**Kick-off memo: tracked reconnaissance robot with sensor mast**

A network of university field-robotics groups needs a tracked robot with a pan-and-tilt sensor mast, for its own experiments in remote observation. They want 60 a year, and they will open and alter them often.

**Carrying and stowing**
- Mass 22 kg, lifted by two people; each hand hold takes 250 N upward.
- Stowed in a car: at most 750 mm long, 600 mm wide and 650 mm high, mast fitted.

**Driving**
- At least 1 m/s on the level.
- Climbs and descends stairs of 170 mm rise and 280 mm going, and survives dropping off one stair.
- Three hours' work at a mean 80 W, on the groups' 24 V equipment.

**Looking**
- The main sight looks out at least 400 mm above the ground at any tilt.
- The head turns 150° to either side, 40° up and 15° down, and holds its aim without power.
- It carries 2.5 kg of payload. For now an inert outline dummy of a tube-shaped instrument takes that place: about 300 mm long, closed, with no working part.
- The sight clamps to a MIL-STD-1913 accessory rail. The head also takes a zoom block camera of 38 x 78 x 48 mm and a 27 mm spot lamp. A driving camera, a shotgun microphone and a video radio ride on the robot.

**Use and service**
- Outdoors in rain and mud, from -10 to +40 °C.
- The battery is changed without tools; fuses are reached without removing the mast.
- A stop button on the robot cuts its drives while the cameras stay on.

**Maker**
A small precision machine shop will build it. It can take on no more than four moulds for the whole product, and two fitters assemble every robot by hand.

## Design

## What the stairs and the car ask for

I size the drives for 27.5 kg: the 22 kg target, 2.5 kg of payload and 3 kg of reserve. That is 270 N.

- **Stairs:** the noses lie √(170² + 280²) = 328 mm apart on a 31° slope. To rest on two noses at all times, the tracks must span 656 mm.
- **Pull:** 270 × sin 31° = 140 N, plus about 23 N of rolling resistance.
- **Drop:** 27.5 × 9.81 × 0.17 = 46 J, perhaps all on one pulley.

## Long on the stairs, short in the car

| Choice | Alternative at the brief's limits | Why it loses | Taken |
|---|---|---|---|
| Track length | Fixed tracks with 656 mm of contact | With 85 mm beyond each axle they are 826 mm long; 750 allowed | 500 mm wheelbase and two 270 mm flippers that fold back |
| Flipper drive | A motor for each flipper | A second gearmotor adds 0.96 kg | One shaft through the front axle joins both |
| Track motors | Both on one line across the hull | 2 × 165 = 330 mm; the hull is 246 mm inside | One behind the other; the left drives through an idler |
| Holding the aim | Planetary drives with brakes | Two more brakes that need power to release | Self-locking worms |
| Hull | Welded box | Gear and bearing seats need machining after welding | Milled side plates, folded tub |

Drooped by 8.5°, a flipper's underside lies in line with the main belt's, and together they span 767 mm.

## Driving torque

Each 150 W gearmotor gives 3.8 N·m at 300 rpm. A 38:76 spur pair makes that about 7 N·m at 150 rpm. At the belt's pitch radius of 76.4 mm this is 1.2 m/s, and both belts pull 2 × 7 / 0.0764 = 183 N against the 163 N needed. The peak of 15 N·m doubles it. On stairs the belts also rub on their skids, with about 231 × 0.25 = 58 N, so a climb draws on the peak. Turning on the spot with a friction of 0.7 takes about 10.5 N·m a side when the weight lies on the pulleys, so it draws on the peak too.

The gears sit outside the side plates, inside the belts' loops, so they take no room in the hull. The front pulley's hollow axle runs in two 6906 bearings. The rear pulley runs on two 6002 bearings, and the belt's middle lies almost over the inner one.

The main belts are 80 mm wide with 10 mm tooth pitch and a guide rib. Between the pulleys they slide on polyethylene skids. The skids' rear holes are slots with 2 mm of travel each way; 206 mm of polyethylene moves about 1.1 mm over 30 °C.

## Flippers that give way before the gearhead does

The hardest pose puts the whole robot on the flipper tips: 270 N × 0.27 m = 73 N·m. Through the 14:76 pair the gearhead sees 13.4 of its 16 N·m. I rate the axis at 60 N·m, with peaks of 100.

A blow on a tip can exceed that, so the wheel drives the shaft through a detent clutch. Eight plungers on a 17 mm radius are pressed into 30° seats with 7000 N. With friction the clutch lifts at about 101 N·m and lets go at 112; the gearhead then sees 112 × 14/76 = 20.6 N·m, under its short-time 22. That is only 6%, on an estimated friction, so the slip torque has to be measured and each clutch's nut set by it. An encoder on the shaft keeps the true angle after a slip.

At 112 N·m on one arm, the shaft's 16 mm waist with its 10 mm bore sees 164 MPa in shear. That calls for tempered 42CrMo4.

## A head that stays where it points

Pan and tilt each have the same worm, 60-tooth bronze wheel and slip hub. The 4.1° lead locks without power. The full payload at the dummy's nose, 203 mm out, asks 2.5 × 9.81 × 0.203 = 5.0 N·m. The head's own weight, an estimated 1.9 kg with its centre up to 80 mm off the axis, adds 1.5; tilt gives 8. On the stair's slope pan needs about half of that, also against 8. The wheels are clamped by disc springs, to slip at about 18 N·m when the head is struck.

Pan turns on a crossed roller bearing, tilt on two 7004 angular contact bearings.

## Pieces, and where the four moulds go

| Pieces | Material | Process and what it asks |
|---|---|---|
| Side plates, bulkheads, gear cases, upright | 6061-T6 | Milled; pockets with round corners |
| Hollow axles, flipper arms, cradle | 7075-T6 | Turned or milled |
| Tub, deck, battery door, service lid | 5052-H32 sheet | Laser, and brake where folded |
| Gears, plungers, worms | 16MnCr5 | Turned; gears hobbed; case-hardened |
| Flipper shaft | 42CrMo4 tube | Turned, induction-hardened at the needle bearings, ground |
| Main and rear pulleys | PP-GF30 | Injection moulded, two moulds; 0.6° draft, 24 thin spokes |
| Main and flipper belts | Urethane rubber on aramid plies | Press moulded as endless loops, two moulds |
| Flipper pulleys, cover, camera cases, dummy shell | PA12 | Powder printed, no mould |
| Skids, shoes | HDPE | Routed or milled from sheet |
| Handles | 6061 tube 16 × 2.5 | Bent in temper T4, then aged to T6 |

Motors, bearings, encoders, slip ring, cameras, radio, battery, connectors and fasteners are bought.

## Leads that never need cutting

The mast's cables pass a 12-way slip ring and the hollow pan shaft, so panning does not twist them. The head's cable loops outside the upright and twists only by the tilt angle. In-line plugs of 7 × 3.6 mm measure 7.5 mm across the corners and pass every 8 mm hole before its slit grommet or insert goes in.

## Putting it together and getting back in

Tub, bulkheads and side plates come first, then the flipper shaft with its clutch already set. Gear cases slide over it. The rear axles move 16 mm forward, the belts roll on, and jack screws tension them. Electronics, deck with pan drive, handles, cover and head follow.

The battery lies under a door with four thumb screws. A separate lid over the control board gives access to the fuses.

## Where it stands against the memo

| Target | Verdict |
|---|---|
| 22 kg | **Missed:** about 25 kg by estimate, before the stronger pulleys, bearings and axles. With the payload that already uses up the 27.5 kg I size for, so the sums for drives and drop must be redone at the final weight. Nothing cheap saves 3 kg: will the groups take more than 25, or 2.8 less with the battery carried apart? |
| 250 N a handle | Met: even at the grip's rear end, 250 N × 195 mm gives 156 MPa in the tube, which yields near 240 |
| 750 × 600 × 650 mm stowed | Met: 680 × 530 × 555, from the microphone's front end to the rear belts, at full belt take-up and the worst tilt |
| 1 m/s | Met: 1.2 by the motors' rating |
| Stairs | Span suffices for two noses, and so does the pull at the motors' peak; to be tested. But going up front first, when a nose leaves the rear axles, the next lies 500 − 328 = 172 mm behind the front ones, ahead of mast and battery: the robot can tip backward. It must go up rear first, the head turned back: the flippers, folded under, lift its rear onto the first stair and then trail. When a nose leaves their tips, the next lies 500 + 328 − 767 = 61 mm behind the front axles; the centre of mass, by estimate 185 mm behind them and 150 above the belts' underside, stands over 185 − 150 × 170 / 280 = 94, uphill of that nose. Coming down front first, head still back, it stands the same way, and holding it back takes 140 × 0.0764 / 2 = 5.3 of 7 N·m a side. This estimate must be confirmed before release |
| Drop of one stair | **Missed:** I estimate 2.3 kN on a rear pulley that bears 2.9, and 1.8 on a flipper pulley that bears 2. But if one takes all 46 J, it breaks: 2.9 kN would need 2 × 46 / 2.9 = 32 mm of give, and belt and cleat are 9.5 thick. Even with all of that squeezed flat the blow is 2 × 46 / 9.5 = 9.7 kN, and a 6002 bearing is rated for 2.85 at rest. Pulleys, bearings, axles and their seats on the side plates need more give as well as more strength before the moulds are cut, at some cost in weight. How much of each has to be worked out, and then tested by dropping the robot |
| Three hours | Met at 80 W with a new, warm pack: 24 × 11 / 80 = 3.3 h. Not shown at -10 °C: three hours take 240 of its 264 Wh, and cold can cost more than the rest. Its capacity there has to be established; if that falls short, the pack must grow |
| Sight at 400 mm | Met: 487 level, about 450 at full downward tilt |
| 150°, 40° up, 15° down | Met: 170°, 45°, 20° |
| Aim held without power | Met at rest by the worms' lead, while friction exceeds tan 4.1° = 0.07; to be tested under vibration, and if the aim creeps, both motors need brakes |
| 2.5 kg payload, dummy, rail, cameras | Met: 5.0 + 1.5 = 6.5 of tilt's 8 N·m; the dummy is 308 mm long, and rail, pod and lamp seat are drawn to the sizes asked |
| Rain, mud, -10 to +40 °C | To be tested |
| Battery, fuses, stop button | Met: thumb screws free the battery's door, the fuses' lid lies behind the mast, and the button opens the drives' contactor, ahead of which the cameras are fed |
| 60 a year, four moulds | Moulds met: four. The yearly number isn't shown: machine and fitters' hours per robot have to be added up |

Trade-offs and weak spots:
- The flipper pulley has the thinnest margin in a drop.
- The driver boards and the radio lie under the deck. Reaching them means taking off mast, cover, handles and service lid, and renewing a bead of sealant. The groups will open the robots often, and here that need is missed: both must move under a hatch; where has to be worked out, and leads may grow.
- The side plates' noses hang to 11 mm above the ground beside the belts, while the rest of the underside clears 35. If they drag in the mud tests, moving their lowest screw bosses up gains 5 mm; more needs smaller gears and cases.
- The main switch must be on for charging.

I haven't yet drawn the stronger pulleys, bearings, axles and axle seats or the new hatch into the model that follows. All of them hold up its release, as do the centre of mass, the battery's capacity in the cold, the clutch's slip torque and the groups' answer on weight.

design.py (build123d, millimetres) builds the pieces and their assembly, and ends with product, the parts list, where each made piece names the folder of its shop programs. Part 1 of 5:

FILE: design.py
"""Tracked reconnaissance robot with two flippers and a pan-tilt sensor mast."""

import functools
import math
from collections import defaultdict
from contextlib import contextmanager
from itertools import pairwise

from build123d import *

# The front axle lies at y = 0 and the robot looks toward -y. Pieces on the axles are drawn along their own z, which points outboard.

# ---- Belts and pulleys: T10 tooth form (DIN 7721)
AXLE_Z, FLIPPER_L = 85, 270
WHEELBASE = 500
PULLEY_TEETH, PULLEY_R, CORD = 48, 75.5, 0.9
BELT_BACK, BELT_TOOTH, RIB_W, RIB_H = 2, (5.3, 3.5, 2.5), 6, 5  # tooth: root, tip, height
PLY_T, PLY_GAP = 0.6, 4  # the two cord plies in a belt's back, and the rubber between them; in the main belt that lies in the guide rib
CLEAT = (9, 6, 7.5)  # root, tip, height
TRACK_X, TRACK_W, TRACK_TEETH, TRACK_CLEATS = 132, 80, 148, 37
FLIPPER_X, FLIPPER_W, FLIPPER_TEETH, FLIPPER_CLEATS, TIP_BELT_R = 220, 40, 90, 20, 35.4
PULLEY_X, PULLEY_W, PULLEY_WEB, DRAFT = 162, 50, 6, 0.6
MAIN_CUP, FLIPPER_CUP = ((41, 38.4, 33.5), (38.2, 37.8, 33.8)), ((38.5, 38.5, 38), (33.5, 33.5, 33.5))  # the hub's radii: outside at the rim's middle, floor and face; inside at mouth, middle and floor
MAIN_SPOKES, FLIPPER_SPOKES = (24, 2, 69), (24, 2.7, 66.5)  # count, thickness, the rim's inner radius: for a landing from a 170 mm stair
REAR_PULLEY_X, REAR_LIP_R = 137, 70  # the rear pulley reaches in under the belt, and just leaves a key its way to the jack screw
FLIPPER_PULLEY_X, FLIPPER_PULLEY_W = 221, 26
HUB_CIRCLE, HUB_D, HUB_PILOT, RING_T, BOLT_SLEEVE_D, KEY_HOLE = 52, 64, 38, 2, 8, 7.5
TRACK_RIB_X, FLIPPER_RIB_X = PULLEY_X + PULLEY_W / 2, FLIPPER_PULLEY_X + FLIPPER_PULLEY_W / 2
WEB_X = PULLEY_X + PULLEY_W - PULLEY_WEB
TIP_R = TIP_BELT_R - BELT_TOOTH[2]

# ---- Hull
PLATE_X, PLATE_T, PLATE_LOW, PLATE_TOP, PLATE_END = 123, 8, 35, 125, 562
PLATE_OUT = PLATE_X + PLATE_T
PLATE_FLOOR, PLATE_RAIL, HOLLOW_END, PLATE_LATTICES = 1.5, 5.5, 21, ((184, 210, 254), (262, 321, 381))
PLATE_POCKETS = {"right": [((108, 182), (-17, 17)), ((125, 156), (-38, -20)), ((37, 57), (-14, 6))], "left": [((38, 76), (4, 33)), ((86, 101), (-30, 14)), ((165, 182), (-17, 17))]}  # between the motors' seats
PLATE_BAYS, PLATE_RIB = ((389, 445), (461, 493), (507, 550)), 4  # a rib crosses the two bays under the rear axle
NOSE_R, NOSE_TAIL_R, CHIN_Y = 69, 47, (42, 66)
TUBE_D, TUBE_WALL, TUBE_SPIGOT, TUBE_SEAT = 50, 1.5, 49.5, 4
TUB_T, TUB_BEND, TUB_FRONT, TUB_REAR, BELLY, TUB_CHIN, TUB_LIP, TUB_SEAT = 2, 3, 30, 556, 40, 30, 22, 2.5
FLOOR_Z = BELLY + TUB_T
GASKET_T, GASKET_SHEET, LIMITER_D, LIMITER_HOLE = 2, 3, 6, 5.6  # foam gaskets as squeezed and as cut; a spacer ring round each screw sets the squeeze
DECK_T, DECK_STEP, DECK_LEDGE = 2, 71, 4.5
DECK_Z = PLATE_TOP + GASKET_T
DECK_TOP = DECK_Z + DECK_T
EDGE_X = PLATE_X + PLATE_T / 2
PAN_Y, PAN_FEET = 210, 48
BULKHEAD_T, BULKHEAD_Y = 8, (PAN_Y - PAN_FEET, PAN_Y + PAN_FEET, 452)
BULKHEAD_ENDS, BULKHEAD_TOPS, BULKHEAD_FEET = (-24, 24), (-32, 14), (-70, 66)
TIE_D, TIE_THREAD_L, TIE_BARS = 8, 10, [(55, -28), (WHEELBASE, -37)]  # in the chin and under the rear axles
HANDLE_Y, FOOT_SCREWS, FOOT_SCREW_Z = 113, 15, 116
DECK_EDGE_Y = (82, 150, 210, 258, 321, 385, 453, 528)
FOOT_Y = (HANDLE_Y - FOOT_SCREWS, HANDLE_Y + FOOT_SCREWS)
NOSE_SCREWS = [(x, 114) for x in (-112, 0, 112)]  # close the ports for the leak test and the threads for accessories
DOOR_ROW = (-86, -29, 29, 86)
FRONT_LIP_SCREWS, REAR_LIP_SCREWS = [(x, TUB_FRONT + 13) for x in (-50, 0, 50)], [(x, TUB_REAR - 13) for x in DOOR_ROW]
LIP_SCREWS = FRONT_LIP_SCREWS + REAR_LIP_SCREWS
BATTERY, BATTERY_Y, BATTERY_GRIP, PAD, PAD_X = (150, 134, 83), 366, (90, 64, 22), (20, 80), 63
NEST_H, NEST_WALL, NEST_PLAY, NEST_SEAT, NEST_LEDGE, NEST_CORNER = 50, 3, 0.5, 4, 10, 26
NEST_SCREWS = [(x, s * (BATTERY[1] / 2 + 8.5)) for x in (-38, 38) for s in (-1, 1)]
BLIND_D, BLIND_L, STUD_L, SEAL_T = 7.1, 10, 6, 1  # blind standoffs and studs, clinched flush into the belly; bonded seals
LUG_H, LUG_D, LUG_HOLE = BLIND_L - TUB_T, 11.5, BLIND_D + 0.5  # a lug that sits over a blind standoff
HATCH_X, LID_X, DOOR_T, DOOR_BEND, DOOR_FLANGE = (-78, 78), (-94, 94), 1.5, 1.5, 10
DOOR_Y, DOOR_HATCH, SERVICE_Y, SERVICE_HATCH = (286, 445), (297, 435), (447, 550), (458, 532)  # over the battery, and over the control board with its fuses
DOOR_SCREWS, SERVICE_SCREWS = ([(s * DOOR_ROW[-1], y) for s in (-1, 1) for y in ys] for ys in ((318, 414), (462, 502)))
DOOR_Z = DECK_TOP + GASKET_T
TRAY, TRAY_T, TRAY_Y, BUFFER_H, STANDOFF_H = (196, 76), 1.5, (PAN_Y, 495), 15, 8
TRAY_FEET = [(x, y) for x in (-88, 88) for y in (-27, 27)]
DRIVER, DRIVER_X, CONTROL, BOARD_T, BOARD_EDGE = (50, 74), (-52, 0, 52), (154, 74), 1.6, 4
DRIVER_HOLES = [(sx * (DRIVER[0] / 2 - BOARD_EDGE), sy * (DRIVER[1] / 2 - BOARD_EDGE)) for sx in (-1, 1) for sy in (-1, 1)]
TRAY_POSTS = [(x0 + x, y) for x0 in DRIVER_X for x, y in DRIVER_HOLES]
CONTROL_HOLES = [(x, y) for x, y in TRAY_POSTS if abs(x) > DRIVER_X[2] or abs(x) < DRIVER[0] / 2]
CONNECTORS = {"Battery": (15.6, 8.2, 12), "Power": (10.2, 5.2, 9), "Phase": (13.6, 5.2, 9), "Signal": (9.9, 4.5, 6), "Sensor": (21.9, 4.5, 6),  # XT60, XT30, MR30, JST PH 4 and 10
              "Fine": (7.5, 3.5, 4.5), "Video": (11.9, 4.5, 6), "Bridge": (7.4, 5.75, 7),  # JST ZH 4, PH 5 and XH 2: no lead fits a near socket of another voltage
              "Mast": (7, 3.6, 6)}  # passes every hole and bush of the mast, the deck and the side plate
SOCKET_PINS = {"Battery": (2, 7.2, 4.5), "Power": (2, 5, 1.8), "Phase": (3, 3.5, 1.9)}  # count, pitch, hole
DRIVER_PORTS = {"supply": ("Power", -8, 31), "bus": ("Signal", 8, 25), "phases": ("Phase", -7, -31), "sensors": ("Sensor", 5, 17)}
CONTROL_PORTS = {"battery": ("Battery", 48, 26), "charger": ("Power", 32, 30), "right supply": ("Power", -60, 31), "flipper supply": ("Power", -38, 31), "left supply": ("Power", -11.6, 31),
                 "flipper encoder": ("Fine", -61, -31), "microphone": ("Fine", -48, -31), "camera": ("Video", -35, -31), "right bus": ("Signal", -7, -31), "flipper bus": ("Signal", 7, -31),
                 "left bus": ("Signal", 35, -31), "radio": ("Sensor", 26, -15), "pan encoder": ("Fine", 61, -31), "mast": ("Sensor", 0, -23), "tilt motor": ("Bridge", 48, -23),
                 "pan motor": ("Bridge", 61, -23), "stop": ("Signal", -62, -12)}
PLUG_DEPTH, BATTERY_PORT = 0.6, (47, BATTERY[1] / 2 - 18, 62)  # share of a socket's height
RADIO, RADIO_X, RADIO_SCREWS = (40, 120, 24), 99.5, [(0, -66), (0, 66)]  # beside the battery
DECK_PLUG_Y, DECK_PLUGS = 164, {"microphone": -68, "camera": 69, "pan motor": 83}  # in-line plugs on the deck, at its side windows
UNDER_PLUG_X, UNDER_PLUGS = -40, {"mast": 196, "tilt motor": 209, "pan encoder": 222}  # and under the left window's edge
READER_PLUG_AT = (-96, 101)  # and on the hull's front wall, for the flipper encoder
PANEL_Z, SOCKET_X, VENT_X = 98, 32, -20  # rear panel
STOP_AT, SWITCH_AT = (-50, 498), (0, 498)  # on the service lid, in the lee of the cover and the mast
MIC_LEAD_AT, GROMMET_HOLE = (-110, 64), 8
ANTENNA_X, ANTENNA_Y, ANTENNA_TOP, SMA = 108, 500, 316, 6.35

# ---- Spur gears, in the cases inside the belts' loops
MODULE, BACKLASH = 1.5, 0.1
TRACK_WHEEL_Z, TRACK_PINION_Z, TRACK_MOTOR_ANGLE = 76, 38, -14
IDLER_Z, LEFT_MOTOR_ANGLE = 26, -5  # the left motor lies behind the right one, and drives through an idler
FLIPPER_WHEEL_Z, FLIPPER_PINION_Z, FLIPPER_SHIFT, FLIPPER_MOTOR_ANGLE = 76, 14, 0.35, 16  # the pinion's profile is shifted out, the wheel's in
TRACK_CD, FLIPPER_CD = MODULE * (TRACK_WHEEL_Z + TRACK_PINION_Z) / 2, MODULE * (FLIPPER_WHEEL_Z + FLIPPER_PINION_Z) / 2
IDLER_CD, LEFT_TRACK_CD = MODULE * (TRACK_WHEEL_Z + IDLER_Z) / 2, TRACK_CD + MODULE * IDLER_Z
MOTOR_D, MOTOR_PILOT, MOTOR_CIRCLE, MOTOR_SCREW_ANGLE, MOTOR_SCREW_SINK, MOTOR_SHAFT, MOTOR_SHAFT_L, MOTOR_HEX = 42, 25, 35, 10, 2.4, 12, 23, 10
MOTOR_L, MOTOR_HEAD_L, MOTOR_TAIL_L = 165, {"Track motor": 52, "Flipper motor": 66}, 39  # the tail holds brake and encoder
JOURNAL_D, JOURNAL_PLAY, PINION_NECK, HEX_PLAY, OUTER_BUSH_X, OUTER_BUSH_D, OUTER_BUSH_L = (17, 15), 0.04, 16.5, 0.15, 156, 18, 4  # the flipper pinion's two bearings
IDLER_SPIGOT, IDLER_FOOT_D, IDLER_BEARING, IDLER_JOURNAL, IDLER_SEAT = 10, 20, (12, 24, 6), 12.005, 23.99  # a 6901 bearing, on k5 and in M7
PINION_X, PINION_HUB, FLIPPER_GEAR_X, FLIPPER_GEAR_W, TRACK_GEAR_X, TRACK_GEAR_W = 126, 21, 132, 11, 148.5, 7
CASE_H, CASE_FLOOR, CASE_WALL, CASE_R, CASE_LOBE_R, CASE_WAIST_R, CASE_TAIL_R, CASE_BOSS = 29.5, 4, 3, 60, 19, 22.5, 32, 4.5
CASE_OUT, CASE_SEAT = PLATE_OUT + CASE_H, CASE_H - 2
HOUSING_D, HOUSING_FLANGE, HOUSING_CIRCLE, HOUSING_PILOT, HOUSING_END = 52, 74, 64, 54, 199
AXLE_X, AXLE_END, AXLE_BEARING_X, NEEDLE_X, NEEDLE_W, NEEDLE_SEAT = 145, 246.3, (160, 182), (162, 224), 16, 25.96
WAIST_D, WAISTS, WAIST_TAPER = 16, ((-220, -182), (-124, 38), (182, 220)), 6  # the flipper shaft is slimmer between its seats
SHAFT_D, SHAFT_BORE, SQUARE, SQUARE_PLAY, SHAFT_END, CAP_THREAD, CAP_THREAD_L = 20, 10, 16, 0.08, 259.5, 12, 14
# The clutch's discs press eight plungers into the wheel with 7000 N, so it lifts at 101 N m; at the seats' rims they give 7950 N, and it lets go at 112 N m.
# The gearhead then sees 20.6 N m, under the 22 that it bears for a short time; at the rated 60 N m it sees 11 of its 16.
CLUTCH_D, CLUTCH_L, CLUTCH_KEY, CLUTCH_FLOAT, CLUTCH_RING_T, SLEEVE_X, SLEEVE_FLATS = 43, 32, 5, 0.2, 5, 47, 27
PLUNGERS, PLUNGER_CIRCLE, PLUNGER_D, PLUNGER_L, PLUNGER_LIFT, PLUNGER_SLOPE = 8, 34, 6, 33.5, 0.6, 30
DISCS, DISC_T, DISC_H, DISC_FREE, THRUST_T = 8, 2.5, 2.93, 3.45, 1.5
TRACK_WINDOWS, FLIPPER_WINDOWS = (40, 102, 4.5), (CLUTCH_D + 2, 101, 5)  # hub, rim, spoke
SEAT_X = FLIPPER_GEAR_X - 3
CLUTCH_X, PLUNGER_X = SEAT_X - CLUTCH_FLOAT - CLUTCH_L, SEAT_X + PLUNGER_LIFT - PLUNGER_L
CLUTCH_RING_X = PLUNGER_X - CLUTCH_RING_T
DISC_X = CLUTCH_RING_X - DISCS * DISC_H

# ---- Rear axles, skids and flipper arms
# A belt's guide rib passes over both its pulleys when the rear axle is slid in by 16, or the tip pin by 12.
REAR_FLANGE_D, REAR_FLANGE_T, REAR_FLATS, SLACKEN, TAKE_UP, REAR_BEARING_X = 78, 7, (-22, 25), 16, 5, (168, 197)
JACK_Y, JACK, JACK_SCREWS, JACK_L = WHEELBASE - 45, (12, 28, 8), 9, 35
SKID_X, SKID_T, SKID_CLEAR, SKID_SPIGOT, SPACER_D, RUNNER_H = 175, 8, 0.3, 8, 12, 20
OUTER_SKID_X, SKID_EDGE = 2 * TRACK_RIB_X - SKID_X - SKID_T, PULLEY_R - BELT_TOOTH[2] - SKID_CLEAR
SKID_Y = (179, 385)
SHOE_R, SHOE_END, SHOE_SCREW_R, SHOE_ANGLES, RUNNER_SCREW = PULLEY_R - 0.5, 12, 69, (100, 150, 222, 270), (28, -68)  # the belt's smooth inner band slides on shoe and inner skid
SKID_SCREWS = [(y, z) for y in SKID_Y for z in BULKHEAD_ENDS]
ARM_X, ARM_T, ARM_ROOT_R, ARM_HUB_R, ARM_TIP_R, ARM_RIB, ARM_FLOOR = 248, 12, 36, 18, 22, 3, 1.5
TIP_D, TIP_SPIGOT, TIP_SLACKEN, TIP_TAKE_UP, TIP_JACK_L, TIP_WINDOW = 12, 10, 12, 3, 25, (211, 244)
ARM_SCREWS = (100, 155, 205)

# ---- Faceted cover. Rows: y, half width, height of the shoulder, half width of the top, height of the top, how far the skirt tucks in
COVER_ROWS = [(31, 91, 161, 53, 184, 8), (105, 105, 195, 67, 218, 3), (268, 105, 195, 67, 218, 3), (285, 99, 183, 61, 206, 3)]
COVER_WALL, COVER_Z, EAR_T, SKIRT_H = 2, DECK_TOP + GASKET_T, 4, 12
FRONT_EARS, SIDE_EARS = [(s * 101, TUB_FRONT + 13) for s in (-1, 1)], [(s * 112, y) for s in (-1, 1) for y in (174, 269)]
COVER_EARS = FRONT_EARS + SIDE_EARS
LENS_Z, LENS_D, LENS_RIM, LIGHT_X, LIGHT_Z, LIGHT = 160, 22, 38, 41, 139.5, (32, 7)
CAMERA_SCREWS = [(s * x, z) for s in (-1, 1) for x, z in ((31, 154), (53, 155), (66, 150))]

# ---- Handles, microphone post
HANDLE_D, HANDLE_WALL, HANDLE_BEND, HANDLE_X, GRIP_X, HANDLE_Z, HANDLE_L, GRIP_D, GRIP_L = 16, 2.5, 36, 120, 186, 201, 183, 26, 117
HANDLE_SWEEP = 35  # degrees by which the tube runs to the rear on its way outboard
FOOT_T, FOOT_W, FOOT_Z, HANDLE_SOCKET, HANDLE_SEAT, HANDLE_PIN_Z = 8, 24, (130, 163), 16.25, 28, 143
POST_X, POST_Y, POST_D, POST_FOOT_Z, POST_HEAD_Z, POST_SEAT, POST_SCREWS = -136, 8, 10, (174, 194), (260, 274), 10, (37, 51)
POST_CLAMP_Z = (181, 190)
POST_HEAD, MIC_SCREWS, MIC_X, MIC_D, MIC_Y = (30, 20), (-10, 10), -174, 34, (-90, 165)

# ---- Worm drives of pan and tilt: one worm, one wheel
WORM_WHEEL_Z, WORM_D, WORM_ROOT, WORM_LEAD, WORM_HELIX, WORM_CD, WORM_L = 60, 16, 11.5, 3.15, 4.1, 37.1, 22
WORM_BORE, WORM_SPAN, WORM_BEARING_W, WORM_FACE, WORM_BACK, WORM_FLANGE, WORM_SCREWS, TANG = 22, 22, 6, 36, 33, 34, 13.5, 3
WHEEL_HUB, WHEEL_SHORT, WHEEL_W, WHEEL_L = 27, 6, 7, 23
# A disc spring clamps the wheel to its hub with 4400 N, so that a blow on the head makes it slip at 18 N m.
WHEEL_BORE, SLIP_SPRING, SLIP_FLANGE, SLIP_COLLAR, LUG_Z, LUG_ROOT = 28, (56, 28.5, 2, 2.4), 55, 38, (15.5, 20.5), 8
CHAMBER_D, BOX_R, LID_D, LID_SCREW_R, LID_ANGLES, STOP_R, CABLE_BORE = 66, 37, 88, 39, (75, 140, -140, -75), 25, 11
RING_D, RING_W, READER_R, READER_ANGLE, NUT_W = 41, 6, 27.5, 18, 6

# ---- Pan
PAN_POSE, PAN_RANGE = -2, 170
PAN_FLOOR, PAN_WHEEL_Z, PAN_BOX_TOP, PAN_BEARING_Z, CARRIER_TOP = 6.5, 142.5, 174, 168.5, 180.5
PAN_FOOT_T = 5
PAN_WORM_Z = PAN_WHEEL_Z + WHEEL_SHORT + WHEEL_W / 2
COLLAR_BORE, COLLAR_L, O_RING, O_RING_Z, O_RING_GROOVE = 54.6, 10, (49, 3), 213.5, (49.8, 4)  # the cover's seal on the neck
SEALING_L = 8
SLIP_RING, SLIP_RING_FLANGE, SLIP_RING_CIRCLE, SLIP_RING_ROTOR = (22, 28), (50, 2.4), 43, (7.8, 9.5)  # diameters and lengths
MAST_PLUG_X, MAST_PLUG_Z, CHANNEL_W = 17, 255.5, 14  # in the pan arm, under its lid
NECK_D, NECK_TOP, PAN_SHAFT_D, PAN_WAIST, PAN_SHAFT_TOP, PAN_CIRCLE = 54, 238, 35, 24, 241, 24
PAN_ARM_Z, PAN_ARM_TOP, PAN_ARM_LOW, PAN_ARM_STEP, PAN_ARM_SEAT, PAN_LID_T = 239, 260, 222, 29, 247, 2
PAN_LID_SCREWS, PAN_LID_HOLE_X = [(-22, 0), (28, -20), (28, 20)], 38
PAN_LEADS, TILT_LEADS = [(0, -2.2, 4), (0, 2.6, 3)], [(0, -1, 4), (2, 2.6, 1.6), (-2, 2.6, 1.2)]  # places and diameters in the two shafts
UPRIGHT_X, UPRIGHT_T, LOOP_Z = 50, 20, 240
LOOP_HOLE, LOOP_MOUTH = 8, 0.8  # the head's cable leaves the upright here
UPRIGHT_SCREWS, UPRIGHT_DOWELS = [(y, z) for y in (-18, 18) for z in (230, 251)], [(y, 240.5) for y in (-18, 18)]

# ---- Tilt; x runs along the tilt axis from the pan axis
TILT_Z, TILT_RANGE = 338, (-20, 45)
TILT_FLANGE_X, TILT_FLANGE_D, TILT_CIRCLE, TILT_BOX_X, TILT_BOX_END, TILT_BEARING_X, TILT_BEARING_W = 27, 46, 35, 34, 84, 41.5, 12
TILT_WHEEL_X = TILT_BEARING_X + TILT_BEARING_W
TILT_WORM_X = TILT_WHEEL_X + WHEEL_L - WHEEL_SHORT - WHEEL_W / 2
SHIM_T = 0.2  # chosen to set the bearings' preload
TILT_LID_END = TILT_WHEEL_X + WHEEL_L + SHIM_T + TILT_BEARING_W
TILT_FLOOR_X, CAP_END, CAP_ANGLES, CAP_CABLE_X, AERIAL_X, AERIAL_Z = TILT_WHEEL_X + 2, 114, (40, 180, -40), 100, 123, 28
STOP_PIN, STOP_GAP = 4, 12.5  # degrees from a stop pin's centre to the end of the range

# ---- Head; x from the pan axis, y and z from the tilt axis
CRADLE_X, CRADLE_T, CRADLE_WEB, CRADLE_HUB_R, BED_X, BED_Y, BED_Z, LEDGE_Y, LEDGE_Z = 22, 10, 5, 29, -18, (-90, 60), (18, 26), (-60, 30), (97, 103)
BRIDGE_Y, BRIDGE_Z = (-45, 15), (62, 92)
BRIDGE_SCREWS, BRIDGE_WINDOW = [(y, z) for y in (-37, 7) for z in (69, 85)], ((-30, 0), (66, 88))
POD_X, POD_Y, POD_Z, POD_WALL, POD_FRONT_T, POD_WINDOW = (56, 117), (-80, 45), (57, 121), 2.5, 10, (42, 44)
POD_MID = (sum(POD_X) / 2, sum(POD_Z) / 2)
POD_SCREWS = [(POD_X[0] + 4.5, POD_MID[1]), (POD_X[1] - 4.5, POD_MID[1]), (POD_MID[0], POD_Z[1] - 4.5)]
POD_CAMERA, POD_CAMERA_Y, POD_CAMERA_SCREWS = (38, 78, 48), -57, (-20, 8)
LAMP_X, LAMP_Y, LAMP_D, LAMP_RIM, LAMP_L = 89, (-100, -56), 27, 44, 34
SIGHT_X, SIGHT_Y, SIGHT_W, SIGHT_BASE, SIGHT_TOP, SIGHT_WALL, SIGHT_WINDOW_Z, SIGHT_LENS_Z = 12, (-80, 28), 54, 107, 202, 2.5, 149, 185
SIGHT_WINDOW, SIGHT_LENS_D, SIGHT_LID_T, SIGHT_CLAMP_Y = (48, 40), 13, 2, -35
SIGHT_BEZEL, SIGHT_PORTS, SIGHT_RIBS = ((-15, 11), (175, 195)), [(-11, 182), (-11, 188)], (161, 167)
SIGHT_SCREWS, SIGHT_CORE_SCREWS = [(-20, 194), (20, 194), (0, 128.5)], (141, 165)
RAIL_W, RAIL_H, RAIL_SCREWS = 21.2, 9.3, (-45, 15)  # MIL-STD-1913 accessory rail
DUMMY_Y, DUMMY_NECK_Y, DUMMY_W, DUMMY_TOP, DUMMY_NOSE_Z, DUMMY_PIN = (-203, 105), -88, 32, 95, 54, (-55, 41)
DUMMY_DROP = [(0, 53, 13), (0, 82, 23.5), (0, 100, 9)]  # circles of the fore end's section
CORE, CORE_Y, CORE_SCREWS, CORE_SIDE_Y, CORE_ROOM = (25, 134, 26), -64, (-15, 45), 61, (-85, 102)
BOX_X, BOX_Y, BOX_LOW, BOX_WALL, LOBE_X, LOBE_Y, LOBE_Z = (-18, 18), (-90, -26), -38, 2.5, -49, (-100, -36), (-34, 6)
BOX_SCREWS = [(x, y) for x in (-11, 11) for y in (BOX_Y[0] + 6, BOX_Y[1] - 6)]
BOX_LEADS = {"encoder": (2.2, -5, 1.6), "aerial": (-2.2, -5, 1.2), "mast": (0, -12, 4), "pod": (0, -20, 3), "sight": (0, -27, 3)}  # x, z and diameter in the lead seal
LEAD_SEAL, SEAL_SQUEEZE, BOX_EAR_T, BOX_WELL, BOX_DRAIN = (10, 50, 6), 1.8, 4, 6.5, 3
BLOCK, BLOCK_AT = (20, 36, 12), (-1, sum(BOX_Y) / 2)
BLOCK_PORTS = {"encoder": (4, -46), "aerial": (-6, -46), "mast": (4, -58), "pod": (-6, -58), "sight": (4, -70), "status": (-6, -70)}
BLOCK_SCREWS = [(BLOCK_AT[0], BLOCK_AT[1] + s * 10) for s in (-1, 1)]

# ---- Standard parts
PITCHES = {3: 0.5, 4: 0.7, 5: 0.8, 6: 1}
CLEAR = {3: 3.4, 4: 4.5, 5: 5.5, 6: 6.6}
CAP_HEAD = {3: (5.5, 2.5), 4: (7, 3), 5: (8.5, 4), 6: (10, 5)}  # ISO 4762: head, key
BUTTON_HEAD = {3: (5.7, 2), 4: (7.6, 2.5), 5: (9.5, 3), 6: (10.5, 4)}  # ISO 7380: head, key
PRESSED, SLIPPED = -0.02, 0.02  # on the diameter of a reamed pin hole
CLINCH_HOLE, STANDOFF_HOLE, INSERT_L = 5.4, 4.2, {3: 5, 4: 8}
CIRCLIPS = {12: (11.5, 1, 2.1), 15: (14.3, 1, 2.2), 20: (19, 1.2, 2.6), 28: (26.6, 1.5, 3.2), 30: (28.6, 1.5, 3.5)}  # DIN 471: groove, thickness, width
KEY_SEAT = {4: (2.5, 1.8), 5: (3, 2.3)}  # DIN 6885: depth in the shaft, in the hub
UP = (Align.CENTER, Align.CENTER, Align.MIN)


# ================================================================ Sketches and features


def polar(radius, angle, about=(0, 0)):
    return (about[0] + radius * math.cos(math.radians(angle)), about[1] + radius * math.sin(math.radians(angle)))


def circle_of(diameter, count, start=0):
    return [polar(diameter / 2, start + 360 * k / count) for k in range(count)]


def turned_by(point, angle):
    return polar(math.hypot(*point), math.degrees(math.atan2(point[1], point[0])) + angle)


def wrap(circles, grow=0):
    """The outline of a band drawn round circles (x, y, radius), which are listed anticlockwise."""
    rounds = [(x, y, r + grow) for x, y, r in circles]
    pairs = list(zip(rounds, rounds[1:] + rounds[:1]))
    leave = [math.degrees(math.atan2(b[1] - a[1], b[0] - a[0]) - math.acos((a[2] - b[2]) / math.dist(a[:2], b[:2]))) for a, b in pairs]
    with BuildSketch() as sketch:
        with BuildLine():
            for k, (a, b) in enumerate(pairs):
                sweep = (leave[k] - leave[k - 1]) % 360
                ThreePointArc(*(polar(a[2], leave[k] - sweep * f, a) for f in (1, 0.5, 0)))
                Line(polar(a[2], leave[k], a), polar(b[2], leave[k], b))
        make_face()
    return sketch.sketch


def corners(builder):
    """The vertices at which a sketch's outline has a kink."""
    sketch = builder.sketch_local

    def heading(edge, at):
        return edge.tangent_at(0 if (edge.position_at(0) - at).length < 1e-4 else 1)

    found = []
    for vertex in sketch.vertices():
        at = Vector(vertex)
        meeting = [e for e in sketch.edges() if min((e.position_at(t) - at).length for t in (0, 1)) < 1e-4]
        if len(meeting) == 2 and heading(meeting[0], at).cross(heading(meeting[1], at)).length > 0.02:
            found.append(vertex)
    return found


def span(xs, ys, radius=0, mode=Mode.ADD):
    """A rectangle between two x and two y."""
    with Locations((sum(xs) / 2, sum(ys) / 2)):
        size = abs(xs[1] - xs[0]), abs(ys[1] - ys[0])
        return RectangleRounded(*size, radius, mode=mode) if radius else Rectangle(*size, mode=mode)


def block(xs, ys, zs, mode=Mode.ADD):
    with Locations((sum(xs) / 2, sum(ys) / 2, sum(zs) / 2)):
        Box(abs(xs[1] - xs[0]), abs(ys[1] - ys[0]), abs(zs[1] - zs[0]), mode=mode)


def discs(points, diameter, mode=Mode.SUBTRACT):
    with Locations(*points):
        Circle(diameter / 2, mode=mode)


def rods(points, way, diameter, length, mode=Mode.ADD):
    """Cylinders that start at the points and run along way."""
    with Locations(*(Plane(p, z_dir=way) for p in points)):
        Cylinder(diameter / 2, length, align=UP, mode=mode)


def drill(points, way, diameter, depth, mouth=0):
    """Holes that start at the points and run along way; mouth is a 45 degree lead-in."""
    rods(points, way, diameter, depth, Mode.SUBTRACT)
    if mouth:
        with Locations(*(Plane(p, z_dir=way) for p in points)):
            Cone(diameter / 2 + mouth, diameter / 2, mouth, align=UP, mode=Mode.SUBTRACT)


def tap(points, way, size, depth):
    """Blind threads, drilled three pitches deeper."""
    drill(points, way, size, depth)
    drill(points, way, size - PITCHES[size], depth + 3 * PITCHES[size])


def pin_seats(points, way, diameter, depth):
    """Blind reamed holes; the drill goes 1.5 deeper and ends in its point."""
    core = round(diameter) - 0.2
    drill(points, way, diameter, depth)
    drill(points, way, core, depth + 1.5)
    with Locations(*(Plane(p, z_dir=way).offset(depth + 1.5) for p in points)):
        Cone(core / 2, 0, 0.3 * core, align=UP, mode=Mode.SUBTRACT)


def countersink(points, way, size, depth):
    """Clearance holes for ISO 10642 heads."""
    drill(points, way, CLEAR[size], depth, (2.24 * size - CLEAR[size]) / 2)


def inserts(points, way, size):
    drill(points, way, size + 1, INSERT_L[size] + 1.5)


def at_z(points, z):
    return [(x, y, z) for x, y in points]


def at_x(points, x):
    return [(x, y, z) for y, z in points]


def at_y(points, y):
    return [(x, y, z) for x, z in points]


def facing_y(y):
    """A sketch plane across y, with the piece's x and z; it extrudes toward -y."""
    return Plane.XZ.offset(-y)


def profile(rows):
    """Radius and z of a turned section from rows (diameter, z) or (diameter, z, chamfer)."""
    points, out = [(row[0] / 2, row[1]) for row in rows], []
    for k, row in enumerate(rows):
        if len(row) == 2:
            out.append(points[k])
            continue
        for other in (points[k - 1], points[(k + 1) % len(rows)]):
            share = row[2] / math.dist(other, points[k])
            out.append(tuple(a + (b - a) * share for a, b in zip(points[k], other)))
    return out


def lathe(rows, mode=Mode.ADD):
    """Revolves a turned section about z."""
    with BuildSketch(Plane.XZ, mode=Mode.PRIVATE) as section:
        with BuildLine():
            Polyline(*profile(rows), close=True)
        make_face()
    revolve(section.sketch, Axis.Z, mode=mode)


def ring_rows(bore, outside, length, edge=0):
    return [(d, z, edge) if edge else (d, z) for d, z in ((bore, 0), (outside, 0), (outside, length), (bore, length))]


def clip_groove(shaft, z, way=1):
    """Rows of a DIN 471 groove whose loaded flank lies at z, in the order of rising z."""
    groove, thick, _ = CIRCLIPS[shaft]
    low, high = sorted((z, z + way * (thick + 0.1)))
    return [(shaft, low), (groove, low), (groove, high), (shaft, high)]


def shaft_keyway(shaft, key, z, length, side=1):
    """A closed keyway on the +x or the -x side, from z on."""
    with BuildSketch(Plane.YZ.offset(side * (shaft / 2 - KEY_SEAT[key][0])), mode=Mode.PRIVATE) as slot:
        with Locations((0, z + length / 2)):
            SlotOverall(length, key, rotation=90)
    extrude(slot.sketch, side * key, mode=Mode.SUBTRACT)


def hub_keyway(bore, key, length, side=1):
    block((0, side * (bore / 2 + KEY_SEAT[key][1])), (-key / 2, key / 2), (-1, length + 1), Mode.SUBTRACT)


@functools.cache
def gear_sketch(module, teeth, helix=0, backlash=BACKLASH, addendum=1, shift=0):
    """Involute teeth of 20 degrees, one of them on +x."""
    slant = math.cos(math.radians(helix))
    pitch_r, pressure = module * teeth / 2 / slant, math.atan(math.tan(math.radians(20)) / slant)
    base, tip, root = pitch_r * math.cos(pressure), pitch_r + (addendum + shift) * module, pitch_r - (1.25 - shift) * module
    start = max(base, root + 0.3 * module)

    def half(r):
        roll = math.acos(min(base / r, 1))
        return math.degrees((math.pi / 2 + 2 * shift * math.tan(pressure)) / teeth - backlash / 2 / pitch_r + math.tan(pressure) - pressure - math.tan(roll) + roll)

    heel = half(start) + math.degrees(0.2 * module / root)
    with BuildSketch(mode=Mode.PRIVATE) as tooth:
        with BuildLine():
            for side in (-1, 1):
                Polyline(polar(root - 0.2, 0), polar(root - 0.02, side * heel), polar(start, side * half(start)))
                ThreePointArc(*(polar(r, side * half(r)) for r in (start, (start + tip) / 2, tip)))
            ThreePointArc(*(polar(tip, side * half(tip)) for side in (-1, 0, 1)))
        make_face()
    with BuildSketch() as sketch:
        Circle(root)
        with PolarLocations(0, teeth):
            add(tooth.sketch)
    return sketch.sketch


def lattice(stations, low, high, rib, radius):
    """Triangular pockets between zigzag ribs; low and high give the edges at a station."""
    nodes = [(x, (high if k % 2 else low)(x)) for k, x in enumerate(stations)]
    first, last = (stations[0], high(stations[0])), (stations[-1], (high if len(stations) % 2 else low)(stations[-1]))
    nodes = [first, *nodes, last]
    with BuildSketch() as sketch:
        for three in zip(nodes, nodes[1:], nodes[2:]):
            with BuildSketch() as pocket:
                with BuildLine():
                    Polyline(*three, close=True)
                make_face()
                offset(amount=-rib / 2, kind=Kind.INTERSECTION)
                fillet(pocket.vertices(), radius)
    return sketch.sketch


# ================================================================ Belts and pulleys


def belt_place(s, small_r, centres):
    """The place on a belt's inner face, s along its cords from the far side of the large pulley; y points outward."""
    slope = math.asin((PULLEY_R - small_r) / centres)
    first, run, second = (PULLEY_R + CORD) * (math.pi / 2 + slope), centres * math.cos(slope), (small_r + CORD) * (math.pi / 2 - slope)
    half = first + run + second
    s = s * 2 * half
    side, s = (1, s) if s <= half else (-1, 2 * half - s)
    if s <= first:
        normal = 180 - math.degrees(s / (PULLEY_R + CORD))
        point = polar(PULLEY_R, normal)
    elif s <= first + run:
        normal = 90 - math.degrees(slope)
        point = polar(s - first, normal - 90, polar(PULLEY_R, normal))
    else:
        normal = math.degrees((half - s) / (small_r + CORD))
        point = polar(small_r, normal, (centres, 0))
    return Location((point[0], side * point[1]), side * normal - 90)


def ply(small_r, centres, width):
    """An endless cord ply on a belt's pitch line."""
    loop = [(0, 0, PULLEY_R), (centres, 0, small_r)]
    with BuildPart() as part:
        with BuildSketch():
            add(wrap(loop, CORD + PLY_T / 2))
            add(wrap(loop, CORD - PLY_T / 2), mode=Mode.SUBTRACT)
        extrude(amount=width)
    return part.part


def ply_spans(width, seam):
    """Where each of a belt's two plies begins, and its width."""
    return [(0, seam - PLY_GAP / 2), (seam + PLY_GAP / 2, width - seam - PLY_GAP / 2)]


MAIN_PLIES, FLIPPER_PLIES = ply_spans(TRACK_W, TRACK_RIB_X - TRACK_X), ply_spans(FLIPPER_W, FLIPPER_W / 2)


def plies(small_r, centres, spans):
    return [Pos(0, 0, z) * ply(small_r, centres, width) for z, width in spans]


def belt(small_r, centres, width, smooth, rib_z, spans, teeth, cleats, cleat_start):
    """Its inside has no teeth up to z = smooth."""
    loop = [(0, 0, PULLEY_R), (centres, 0, small_r)]
    (root, tip, high), (heel, toe, tall) = BELT_TOOTH, CLEAT
    with BuildPart() as part:
        with BuildSketch():
            add(wrap(loop, BELT_BACK))
            add(wrap(loop), mode=Mode.SUBTRACT)
            with Locations(*(belt_place((k + cleat_start) / cleats, small_r, centres) for k in range(cleats))):
                Polygon((-heel / 2, 1.5), (heel / 2, 1.5), (toe / 2, BELT_BACK + tall), (-toe / 2, BELT_BACK + tall), align=None)
        extrude(amount=width)
        with BuildSketch(Plane.XY.offset(smooth)):
            with Locations(*(belt_place(k / teeth, small_r, centres) for k in range(teeth))):
                Polygon((-tip / 2, -high), (tip / 2, -high), (root / 2, 0), (root / 2, 1), (-root / 2, 1), (-root / 2, 0), align=None)
        extrude(amount=width - smooth)
        with BuildSketch(Plane.XY.offset(rib_z)):  # guide rib
            add(wrap(loop, 0.5))
            add(wrap(loop, -RIB_H), mode=Mode.SUBTRACT)
        extrude(amount=RIB_W / 2, both=True)
        add(plies(small_r, centres, spans), mode=Mode.SUBTRACT)
    return part.part


def make_main_track():
    return belt(PULLEY_R, WHEELBASE, TRACK_W, PULLEY_X - TRACK_X, TRACK_RIB_X - TRACK_X, MAIN_PLIES, TRACK_TEETH, TRACK_CLEATS, 0.5)


def make_flipper_track():
    return belt(TIP_BELT_R, FLIPPER_L, FLIPPER_W, 0, FLIPPER_RIB_X - FLIPPER_X, FLIPPER_PLIES, FLIPPER_TEETH, FLIPPER_CLEATS, 0)


GROOVE_R, GROOVE_W = PULLEY_R - RIB_H - 0.4, RIB_W + 1


def pulley_groove(middle):
    """Rows of the groove for the belt's guide rib."""
    return [(2 * GROOVE_R, middle - GROOVE_W / 2), (2 * PULLEY_R + 2, middle - GROOVE_W / 2 - 1), (2 * PULLEY_R + 2, middle + GROOVE_W / 2 + 1), (2 * GROOVE_R, middle + GROOVE_W / 2)]


def pulley(rim, web, spokes, cup, bore, reach=0):
    """A toothed rim on radial spokes, one under every second gap; rim and web are ranges of z. The mould parts in the rim's middle.
    With reach, the rim runs on so far past the hub, on gussets."""
    (root, tip, high), (count, spoke, inside), ((hub_r, floor_r, face_r), hollow) = BELT_TOOTH, spokes, cup
    middle, ends, edges = sum(rim) / 2, (min(*rim, *web), max(*rim, *web)), (rim[0] - reach, rim[1])
    mouth, floor, face = (ends[0], *web) if web[0] > middle else (ends[1], *web[::-1])

    def drawn(radius, z, way=-1, start=middle):
        return 2 * (radius + way * abs(z - start) * math.tan(math.radians(DRAFT))), z

    with BuildPart(mode=Mode.PRIVATE) as window:  # between two spokes
        with BuildSketch(mode=Mode.PRIVATE) as between:
            Circle(inside)
            Circle(face_r - 1, mode=Mode.SUBTRACT)
            with PolarLocations((face_r + inside) / 2, count):
                Rectangle(inside - face_r + 4, spoke, mode=Mode.SUBTRACT)
        opening = between.faces().sort_by(Axis.Y)[-1]
        for z in edges:
            with BuildSketch(Plane.XY.offset(middle)):
                add(opening.fillet_2d(1.5, opening.vertices().sort_by_distance((0, 0, 0))[2:]))
            extrude(amount=z - middle, taper=-DRAFT)
    with BuildPart(mode=Mode.PRIVATE) as gap:
        for z in (edges[0], middle, edges[1]):
            wider = drawn(0, z, 1)[0] / 2
            with BuildSketch(Plane.XY.offset(z)):
                side = [(PULLEY_R - high - 0.3 - 1.1 * wider, tip / 2 + 0.2 + wider), (PULLEY_R + 0.5, root / 2 + 0.5 + 1.5 * wider)]
                Polygon(*((x, -y) for x, y in side), *reversed(side), align=None)
        loft(ruled=True)
    with BuildPart() as part:
        dish = [(2 * hub_r + 2, rim[0]), (2 * REAR_LIP_R, edges[0])] if reach else []
        lathe([(0, rim[0]), *dish, *(drawn(PULLEY_R, z) for z in (edges[0], middle, edges[1])), (0, rim[1])])
        with PolarLocations(0, count):
            add(window.part, mode=Mode.SUBTRACT)
        with PolarLocations(0, PULLEY_TEETH):
            add(gap.part, mode=Mode.SUBTRACT)
        lathe(pulley_groove(middle), Mode.SUBTRACT)
        lathe([(0, mouth), drawn(hub_r, mouth), (2 * hub_r, middle), (2 * floor_r, floor), (2 * face_r, face), (0, face)])
        lathe([(0, mouth), *((2 * r, z) for r, z in zip(hollow, (mouth, middle, floor))), (0, floor)], Mode.SUBTRACT)
        lathe([(0, floor), drawn(bore / 2, floor, 1, face), (bore, face), (0, face)], Mode.SUBTRACT)
        drill(at_z(circle_of(HUB_CIRCLE, 6), web[0]), (0, 0, 1), BOLT_SLEEVE_D - 0.08, web[1] - web[0])
    return part.part


REAR_SCREWS = circle_of(HUB_CIRCLE, 2, 90)  # clamp the rear axle; a key reaches them through clamp ring, pulley and hub
PULLEY_GATE, GATE_SINK = polar(28, 30), 0.7
MAIN_PULLEY = (0, PULLEY_W), (PULLEY_W - PULLEY_WEB, PULLEY_W), MAIN_SPOKES, MAIN_CUP
FLIPPER_PULLEY = (FLIPPER_PULLEY_X - PULLEY_X - PULLEY_W, FLIPPER_PULLEY_X - PULLEY_X - PULLEY_W + FLIPPER_PULLEY_W), (0, PULLEY_WEB), FLIPPER_SPOKES, FLIPPER_CUP


def moulded_pulley(reach):
    with BuildPart() as part:
        add(pulley(*MAIN_PULLEY, HUB_PILOT + 0.1, reach))
        with BuildSketch(Plane.XY.offset(PULLEY_W - PULLEY_WEB)) as cores:  # leave a wall of 3, and a boss round each screw
            Circle(HUB_D / 2)
            Circle(HUB_PILOT / 2 + 2.5, mode=Mode.SUBTRACT)
            with PolarLocations(HUB_CIRCLE / 2, 6):
                Rectangle(HUB_D - HUB_PILOT, BOLT_SLEEVE_D + 5, mode=Mode.SUBTRACT)
            fillet(cores.vertices(), 2)
        extrude(amount=PULLEY_WEB - 3, taper=DRAFT, mode=Mode.SUBTRACT)
        with BuildSketch(Plane.XY.offset(PULLEY_W)):  # sinks the gate's vestige below the clamped face
            discs([PULLEY_GATE], 6, Mode.ADD)
        extrude(amount=-GATE_SINK, taper=30, mode=Mode.SUBTRACT)
    return part.part


def make_main_pulley():
    return moulded_pulley(0)


def make_rear_pulley():
    """Nearly as wide as the belt; it is dished over the axle's flange and the jack block."""
    with BuildPart() as part:
        add(moulded_pulley(PULLEY_X - REAR_PULLEY_X))
        drill(at_z(REAR_SCREWS, PULLEY_W), (0, 0, -1), KEY_HOLE, PULLEY_WEB)
    return part.part


def make_flipper_pulley():
    with BuildPart() as part:
        add(pulley(*FLIPPER_PULLEY, 31.4))
        drill(at_z([turned_by(PULLEY_GATE, 60 * k) for k in range(6)], 0), (0, 0, 1), 6, 1)  # clear the vestige of the main pulley's gate, whichever way it is bolted
    return part.part


def make_clamp_ring():
    with BuildPart() as part:
        with BuildSketch():
            Circle(HUB_D / 2 + 1)
            discs([(0, 0)], 32)
            discs(circle_of(HUB_CIRCLE, 6), CLEAR[5])
            discs(circle_of(HUB_CIRCLE, 6, 30), KEY_HOLE)  # pass a key, and clear the pulley's gate
        extrude(amount=RING_T)
    return part.part


# ================================================================ Hull

TRACK_MOTOR_AT = {"right": polar(TRACK_CD, TRACK_MOTOR_ANGLE), "left": polar(LEFT_TRACK_CD, LEFT_MOTOR_ANGLE)}
FLIPPER_MOTOR_AT, IDLER_AT = polar(FLIPPER_CD, FLIPPER_MOTOR_ANGLE), polar(IDLER_CD, LEFT_MOTOR_ANGLE)
CASE_ROOMS = {"right": [[(0, 0, CASE_R), (*TRACK_MOTOR_AT["right"], CASE_TAIL_R), (*FLIPPER_MOTOR_AT, CASE_LOBE_R)]],
              "left": [[(0, 0, CASE_R), (*IDLER_AT, CASE_WAIST_R)], [(*IDLER_AT, CASE_WAIST_R), (*TRACK_MOTOR_AT["left"], CASE_TAIL_R)]]}
NOSE_BOSSES, TAIL_BOSS_R = [polar(CASE_R + CASE_BOSS, a) for a in (78, 134, 198, 254)], CASE_TAIL_R + CASE_BOSS
CASE_SCREWS = {"right": [*NOSE_BOSSES, (74, -58), (98.5, 16.6)],
               "left": [*NOSE_BOSSES, *(polar(CASE_WAIST_R + CASE_BOSS + 1.5, LEFT_MOTOR_ANGLE + s * 81, IDLER_AT) for s in (-1, 1)), *(polar(TAIL_BOSS_R, a, TRACK_MOTOR_AT["left"]) for a in (-45, 50))]}
CASE_DOWELS = {side: [polar(CASE_R + CASE_BOSS, 166), polar(TAIL_BOSS_R, angle, TRACK_MOTOR_AT[side])] for side, angle in (("right", -14), ("left", 12))}
SHOE_SCREWS = [polar(SHOE_SCREW_R, a) for a in SHOE_ANGLES]
READER_SCREWS = [polar(READER_R, s * READER_ANGLE) for s in (-1, 1)]
FLIPPER_READER_ANGLE, READER_LEAD_AT = -50, (47, -6)
TUB_PATH = [(TUB_FRONT + TUB_LIP, PLATE_TOP), (TUB_FRONT, PLATE_TOP), (TUB_FRONT, BELLY + TUB_CHIN), (TUB_FRONT + TUB_CHIN, BELLY), (TUB_REAR, BELLY), (TUB_REAR, PLATE_TOP), (TUB_REAR - TUB_LIP, PLATE_TOP)]
TUB_W = 2 * (PLATE_X + TUB_SEAT - 0.2)


def motor_screws(centre):
    return [polar(MOTOR_CIRCLE / 2, MOTOR_SCREW_ANGLE + 90 * k, centre) for k in range(4)]


def tub_section(grow=0):
    """The tub seen from the side, as y and z; grown, it is the groove that takes its edge."""
    points = [Vector(*p) for p in TUB_PATH]
    ways = [(b - a).normalized() for a, b in zip(points, points[1:])]
    inward = [Vector(-w.Y, w.X) for w in ways]
    shifts = [inward[0], *((a + b) / (1 + a.dot(b)) for a, b in zip(inward, inward[1:])), inward[-1]]
    if grow:
        points[0], points[-1] = points[0] - ways[0] * 2, points[-1] + ways[-1] * 2
    with BuildSketch() as sketch:
        with BuildLine():
            outer, inner = ([p + s * depth for p, s in zip(points, shifts)] for depth in (-grow, TUB_T + grow))
            FilletPolyline(*outer, radius=TUB_BEND + TUB_T + grow)
            FilletPolyline(*inner, radius=TUB_BEND - grow)
            for k, way in ((0, -ways[0]), (-1, ways[-1])):
                if grow:
                    ThreePointArc(outer[k], (outer[k] + inner[k]) / 2 + way * (TUB_T / 2 + grow), inner[k])
                else:
                    Line(outer[k], inner[k])
        make_face()
    return sketch.sketch

def side_plate(side):
    """x runs to the rear, y up from the axle and z outboard."""
    low, top, out, left = PLATE_LOW - AXLE_Z, PLATE_TOP - AXLE_Z, (0, 0, 1), side == "left"
    with BuildPart() as part:
        with BuildSketch() as outline:
            add(wrap([(0, 0, NOSE_R), (*TRACK_MOTOR_AT["right"], NOSE_TAIL_R)]))
            if left:  # its gear case is slimmer
                Polygon((CHIN_Y[0], -NOSE_R), (2 * CHIN_Y[1], -NOSE_R), (2 * CHIN_Y[1], low), (CHIN_Y[1], low), align=None, mode=Mode.SUBTRACT)
            span((0, PLATE_END), (low, top))
            fillet([v for v in corners(outline) if v.Y < 0], 10)
            fillet([v for v in corners(outline) if v.X < PLATE_END / 2], 6)
            discs(SHOE_SCREWS + [RUNNER_SCREW], 2 * CASE_BOSS + 1, Mode.ADD)
            fillet([v for v in corners(outline) if v.X < PLATE_END / 2], 7)
        extrude(amount=PLATE_T)
        with BuildSketch():  # ribbed inside
            for stations in PLATE_LATTICES:
                add(lattice(stations, lambda x: low + 8.5, lambda x: top - PLATE_RAIL - 0.5, 3, 4.5))
            for pocket in PLATE_POCKETS[side]:
                span(*pocket, 7)
            span(PLATE_BAYS[0], (low + 10.5, top - PLATE_RAIL), 7)
            for bay in PLATE_BAYS[1:]:
                span(bay, (low + 10.5, -PLATE_RIB / 2), 7)
                span(bay, (PLATE_RIB / 2, top - 11.5), 7)
        extrude(amount=PLATE_T - PLATE_FLOOR, mode=Mode.SUBTRACT)
        with BuildSketch(Plane.XY.offset(PLATE_T)) as hollow:
            Circle(CASE_R - 2)
            Circle(TUBE_D / 2 + 7.5, mode=Mode.SUBTRACT)
            span((HOLLOW_END, CASE_R), (-CASE_R, CASE_R), mode=Mode.SUBTRACT)
            if left:  # metal for the post's screws
                span((POST_Y - 6, CASE_R), (0, CASE_R), mode=Mode.SUBTRACT)
            fillet(corners(hollow), 7)
        extrude(amount=PLATE_FLOOR - PLATE_T, mode=Mode.SUBTRACT)
        with BuildSketch():
            with Locations((0, -AXLE_Z)):
                add(tub_section(0.5))
        extrude(amount=TUB_SEAT, mode=Mode.SUBTRACT)
        with BuildSketch():  # a ledge for the deck's gasket, where the plate rises past the deck
            span((TUB_FRONT - 6, 2 * DECK_STEP), (top, 2 * NOSE_R), 4.5)
        extrude(amount=DECK_LEDGE, mode=Mode.SUBTRACT)
        drill([(0, 0, 0)], out, TUBE_D - 2 * TUBE_WALL - 1, PLATE_T)
        drill([(0, 0, 0)], out, TUBE_SPIGOT, TUBE_SEAT, 0.3)
        for centre in [TRACK_MOTOR_AT[side]] + ([] if left else [FLIPPER_MOTOR_AT]):
            drill(at_z([centre], 0), out, MOTOR_PILOT, PLATE_T, 0.3)
            drill(at_z(motor_screws(centre), 0), out, CLEAR[4], PLATE_T)
            drill(at_z(motor_screws(centre), PLATE_T), (0, 0, -1), 8, MOTOR_SCREW_SINK)
        drill(at_z(CASE_SCREWS[side] + SHOE_SCREWS + [RUNNER_SCREW] + [(JACK_Y, s * JACK_SCREWS) for s in (-1, 1)], 0), out, 4, PLATE_T)
        drill(at_z(CASE_DOWELS[side], 0), out, 4 + PRESSED, PLATE_T)
        drill(at_z([(y, z) for y in BULKHEAD_Y for z in BULKHEAD_ENDS], 0), out, CLEAR[5], PLATE_T)
        countersink(at_z(TIE_BARS, PLATE_T), (0, 0, -1), 4, PLATE_T)
        drill(at_z(SKID_SCREWS, 0), out, 5, PLATE_T)
        drill([(WHEELBASE + y, z, 0) for y, z in REAR_SCREWS], out, 6, PLATE_T)
        tap([(y, top, PLATE_T / 2) for y in DECK_EDGE_Y], (0, -1, 0), 4, 7.5)
        drill([(y, FOOT_SCREW_Z - AXLE_Z, 0) for y in FOOT_Y], out, 6, PLATE_T)
        if left:
            drill(at_z([(POST_Y, z) for z in POST_SCREWS], 0), out, 4, PLATE_T)
            drill(at_z([turned_by(p, FLIPPER_READER_ANGLE) for p in READER_SCREWS], 0), out, 3, PLATE_T)
            drill(at_z([IDLER_AT], PLATE_T), (0, 0, -1), IDLER_SPIGOT, PLATE_T, 0.3)
            drill(at_z([READER_LEAD_AT], 0), out, GROMMET_HOLE, PLATE_T)
            drill(at_z([READER_LEAD_AT], 0), out, 14, PLATE_T - 2)
            mirror(about=Plane.XZ, mode=Mode.REPLACE)
    return part.part


def make_right_side_plate():
    return side_plate("right")


def make_left_side_plate():
    return side_plate("left")


BELLY_SCREWS, BELLY_STUDS = [(x, y) for x in BULKHEAD_FEET for y in BULKHEAD_Y], [(x, y0 + y) for y0 in TRAY_Y for x, y in TRAY_FEET]
BELLY_STANDOFFS = [(RADIO_X + x, BATTERY_Y + y) for x, y in RADIO_SCREWS] + [(x, BATTERY_Y + y) for x, y in NEST_SCREWS]
PANEL_HOLES = [(SOCKET_X, 16.2), (VENT_X, 12.2)]


def make_hull_tub():
    with BuildPart() as part:
        with BuildSketch(Plane.YZ):
            add(tub_section())
        extrude(amount=TUB_W / 2, both=True)
        for points, diameter in ((BELLY_SCREWS, CLEAR[4]), (BELLY_STUDS, 4), (BELLY_STANDOFFS, BLIND_D)):
            drill(at_z(points, BELLY), (0, 0, 1), diameter, TUB_T)
        drill(at_z(LIP_SCREWS + FRONT_EARS, PLATE_TOP), (0, 0, -1), CLINCH_HOLE, TUB_T)
        drill(at_y(NOSE_SCREWS, TUB_FRONT), (0, 1, 0), CLINCH_HOLE, TUB_T)
        for x, diameter in PANEL_HOLES:
            drill([(x, TUB_REAR, PANEL_Z)], (0, -1, 0), diameter, TUB_T)
    return part.part


def make_bulkhead():
    """x runs across the hull, y up from the axle."""
    low, top = FLOOR_Z - AXLE_Z, DECK_Z - AXLE_Z
    with BuildPart() as part:
        with BuildSketch():
            side = [(PLATE_X, low), (PLATE_X, top - GASKET_T), (PLATE_X - 5, top - GASKET_T), (PLATE_X - 20, top)]  # the gasket lies on its shoulders
            Polygon(*side, *((-x, y) for x, y in reversed(side)), align=None)
            with BuildSketch(mode=Mode.SUBTRACT) as windows:
                span((15.5 - PLATE_X, PLATE_X - 15.5), (low + 5, top - 6))
                span((4.5 - PLATE_X, PLATE_X - 4.5), (BULKHEAD_ENDS[0] + 6, BULKHEAD_ENDS[1] - 6))
                for xs, foot, head in ((BULKHEAD_TOPS, 2, 5), (BULKHEAD_FEET, 4.5, 1.5)):  # posts, wide at their threads
                    for x in xs:
                        Polygon((x - foot, low), (x + foot, low), (x + head, top), (x - head, top), align=None, mode=Mode.SUBTRACT)
                fillet([v for v in windows.vertices() if abs(v.X) < PLATE_X - 5 and not BULKHEAD_ENDS[0] < v.Y < BULKHEAD_ENDS[1]], 7)
                fillet([v for v in windows.vertices() if abs(v.X) > PLATE_X - 5], 7)
                fillet(corners(windows), 3)
        extrude(amount=BULKHEAD_T)
        for s in (-1, 1):
            tap([(s * PLATE_X, z, BULKHEAD_T / 2) for z in BULKHEAD_ENDS], (-s, 0, 0), 5, 9.5)
        tap([(x, top, BULKHEAD_T / 2) for x in BULKHEAD_TOPS], (0, -1, 0), 5, 10.5)
        tap([(x, low, BULKHEAD_T / 2) for x in BULKHEAD_FEET], (0, 1, 0), 4, 10)
    return part.part


TUBE_L = 2 * (PLATE_X + TUBE_SEAT - 0.3)
CROSS_TUBE = [(TUBE_D - 2 * TUBE_WALL, 0), (TUBE_SPIGOT - 0.05, 0, 0.4), (TUBE_SPIGOT - 0.05, TUBE_SEAT - 0.3), (TUBE_D, TUBE_SEAT - 0.3), (TUBE_D, TUBE_L - TUBE_SEAT + 0.3),
              (TUBE_SPIGOT - 0.05, TUBE_L - TUBE_SEAT + 0.3), (TUBE_SPIGOT - 0.05, TUBE_L, 0.4), (TUBE_D - 2 * TUBE_WALL, TUBE_L)]


def turned(rows):
    with BuildPart() as part:
        lathe(rows)
    return part.part


def make_cross_tube():
    return turned(CROSS_TUBE)


TIE_L = 2 * PLATE_X
TIE_BAR = [(0, 0), (TIE_D, 0, 0.3), (TIE_D, TIE_L, 0.3), (0, TIE_L)]


def make_tie_bar():
    """Holds the side plates' lower edges on the tub, from which the overhung axles prise them."""
    with BuildPart() as part:
        lathe(TIE_BAR)
        tap([(0, 0, 0)], (0, 0, 1), 4, TIE_THREAD_L)
        tap([(0, 0, TIE_L)], (0, 0, -1), 4, TIE_THREAD_L)
    return part.part


EDGE_SCREWS = [(s * EDGE_X, y) for s in (-1, 1) for y in DECK_EDGE_Y]
DECK_SCREWS = EDGE_SCREWS + LIP_SCREWS + FRONT_EARS
DECK_WINDOWS = [((-84, 84), (58, 150)), ((-90, -46), (172, 248)), ((62, 90), (172, 248))]  # under the cover
PAN_KEEPERS = [polar(LID_SCREW_R, a) for a in LID_ANGLES[1::2]]  # keep the pan drive on the deck while that is off


def deck_outline(half):
    with BuildSketch() as sketch:
        span((-half, half), (DECK_STEP + 2, PLATE_END), 2)
        span((0.5 - PLATE_X - DECK_LEDGE, PLATE_X + DECK_LEDGE - 0.5), (TUB_FRONT, DECK_STEP + 10), 2)
    return sketch.sketch


def make_deck():
    with BuildPart() as part:
        with BuildSketch():
            add(deck_outline(PLATE_OUT - 0.5))
            for xs, ys in DECK_WINDOWS:
                span(xs, ys, 10, Mode.SUBTRACT)
            for hatch in (DOOR_HATCH, SERVICE_HATCH):
                span(HATCH_X, hatch, 4, Mode.SUBTRACT)
            discs([(0, PAN_Y)], CHAMBER_D - 2)
            discs(DECK_SCREWS + [(x, PAN_Y + y) for x, y in PAN_KEEPERS], CLEAR[4])
            discs([(x, y) for x in BULKHEAD_TOPS for y in BULKHEAD_Y[:2]], CLEAR[5])
            discs(SIDE_EARS + DOOR_SCREWS + SERVICE_SCREWS, CLINCH_HOLE)
            discs([MIC_LEAD_AT], GROMMET_HOLE)
            discs([(s * ANTENNA_X, ANTENNA_Y) for s in (-1, 1)], SMA + 0.25)
        extrude(amount=DECK_T)
    return part.part


def make_deck_gasket():
    with BuildPart() as part:
        with BuildSketch():
            add(deck_outline(PLATE_OUT))
            span((4 - PLATE_X, PLATE_X - 4), (TUB_FRONT + TUB_LIP, TUB_REAR - TUB_LIP), 2, Mode.SUBTRACT)
            discs(DECK_SCREWS, LIMITER_HOLE)
        extrude(amount=GASKET_SHEET)
    return part.part
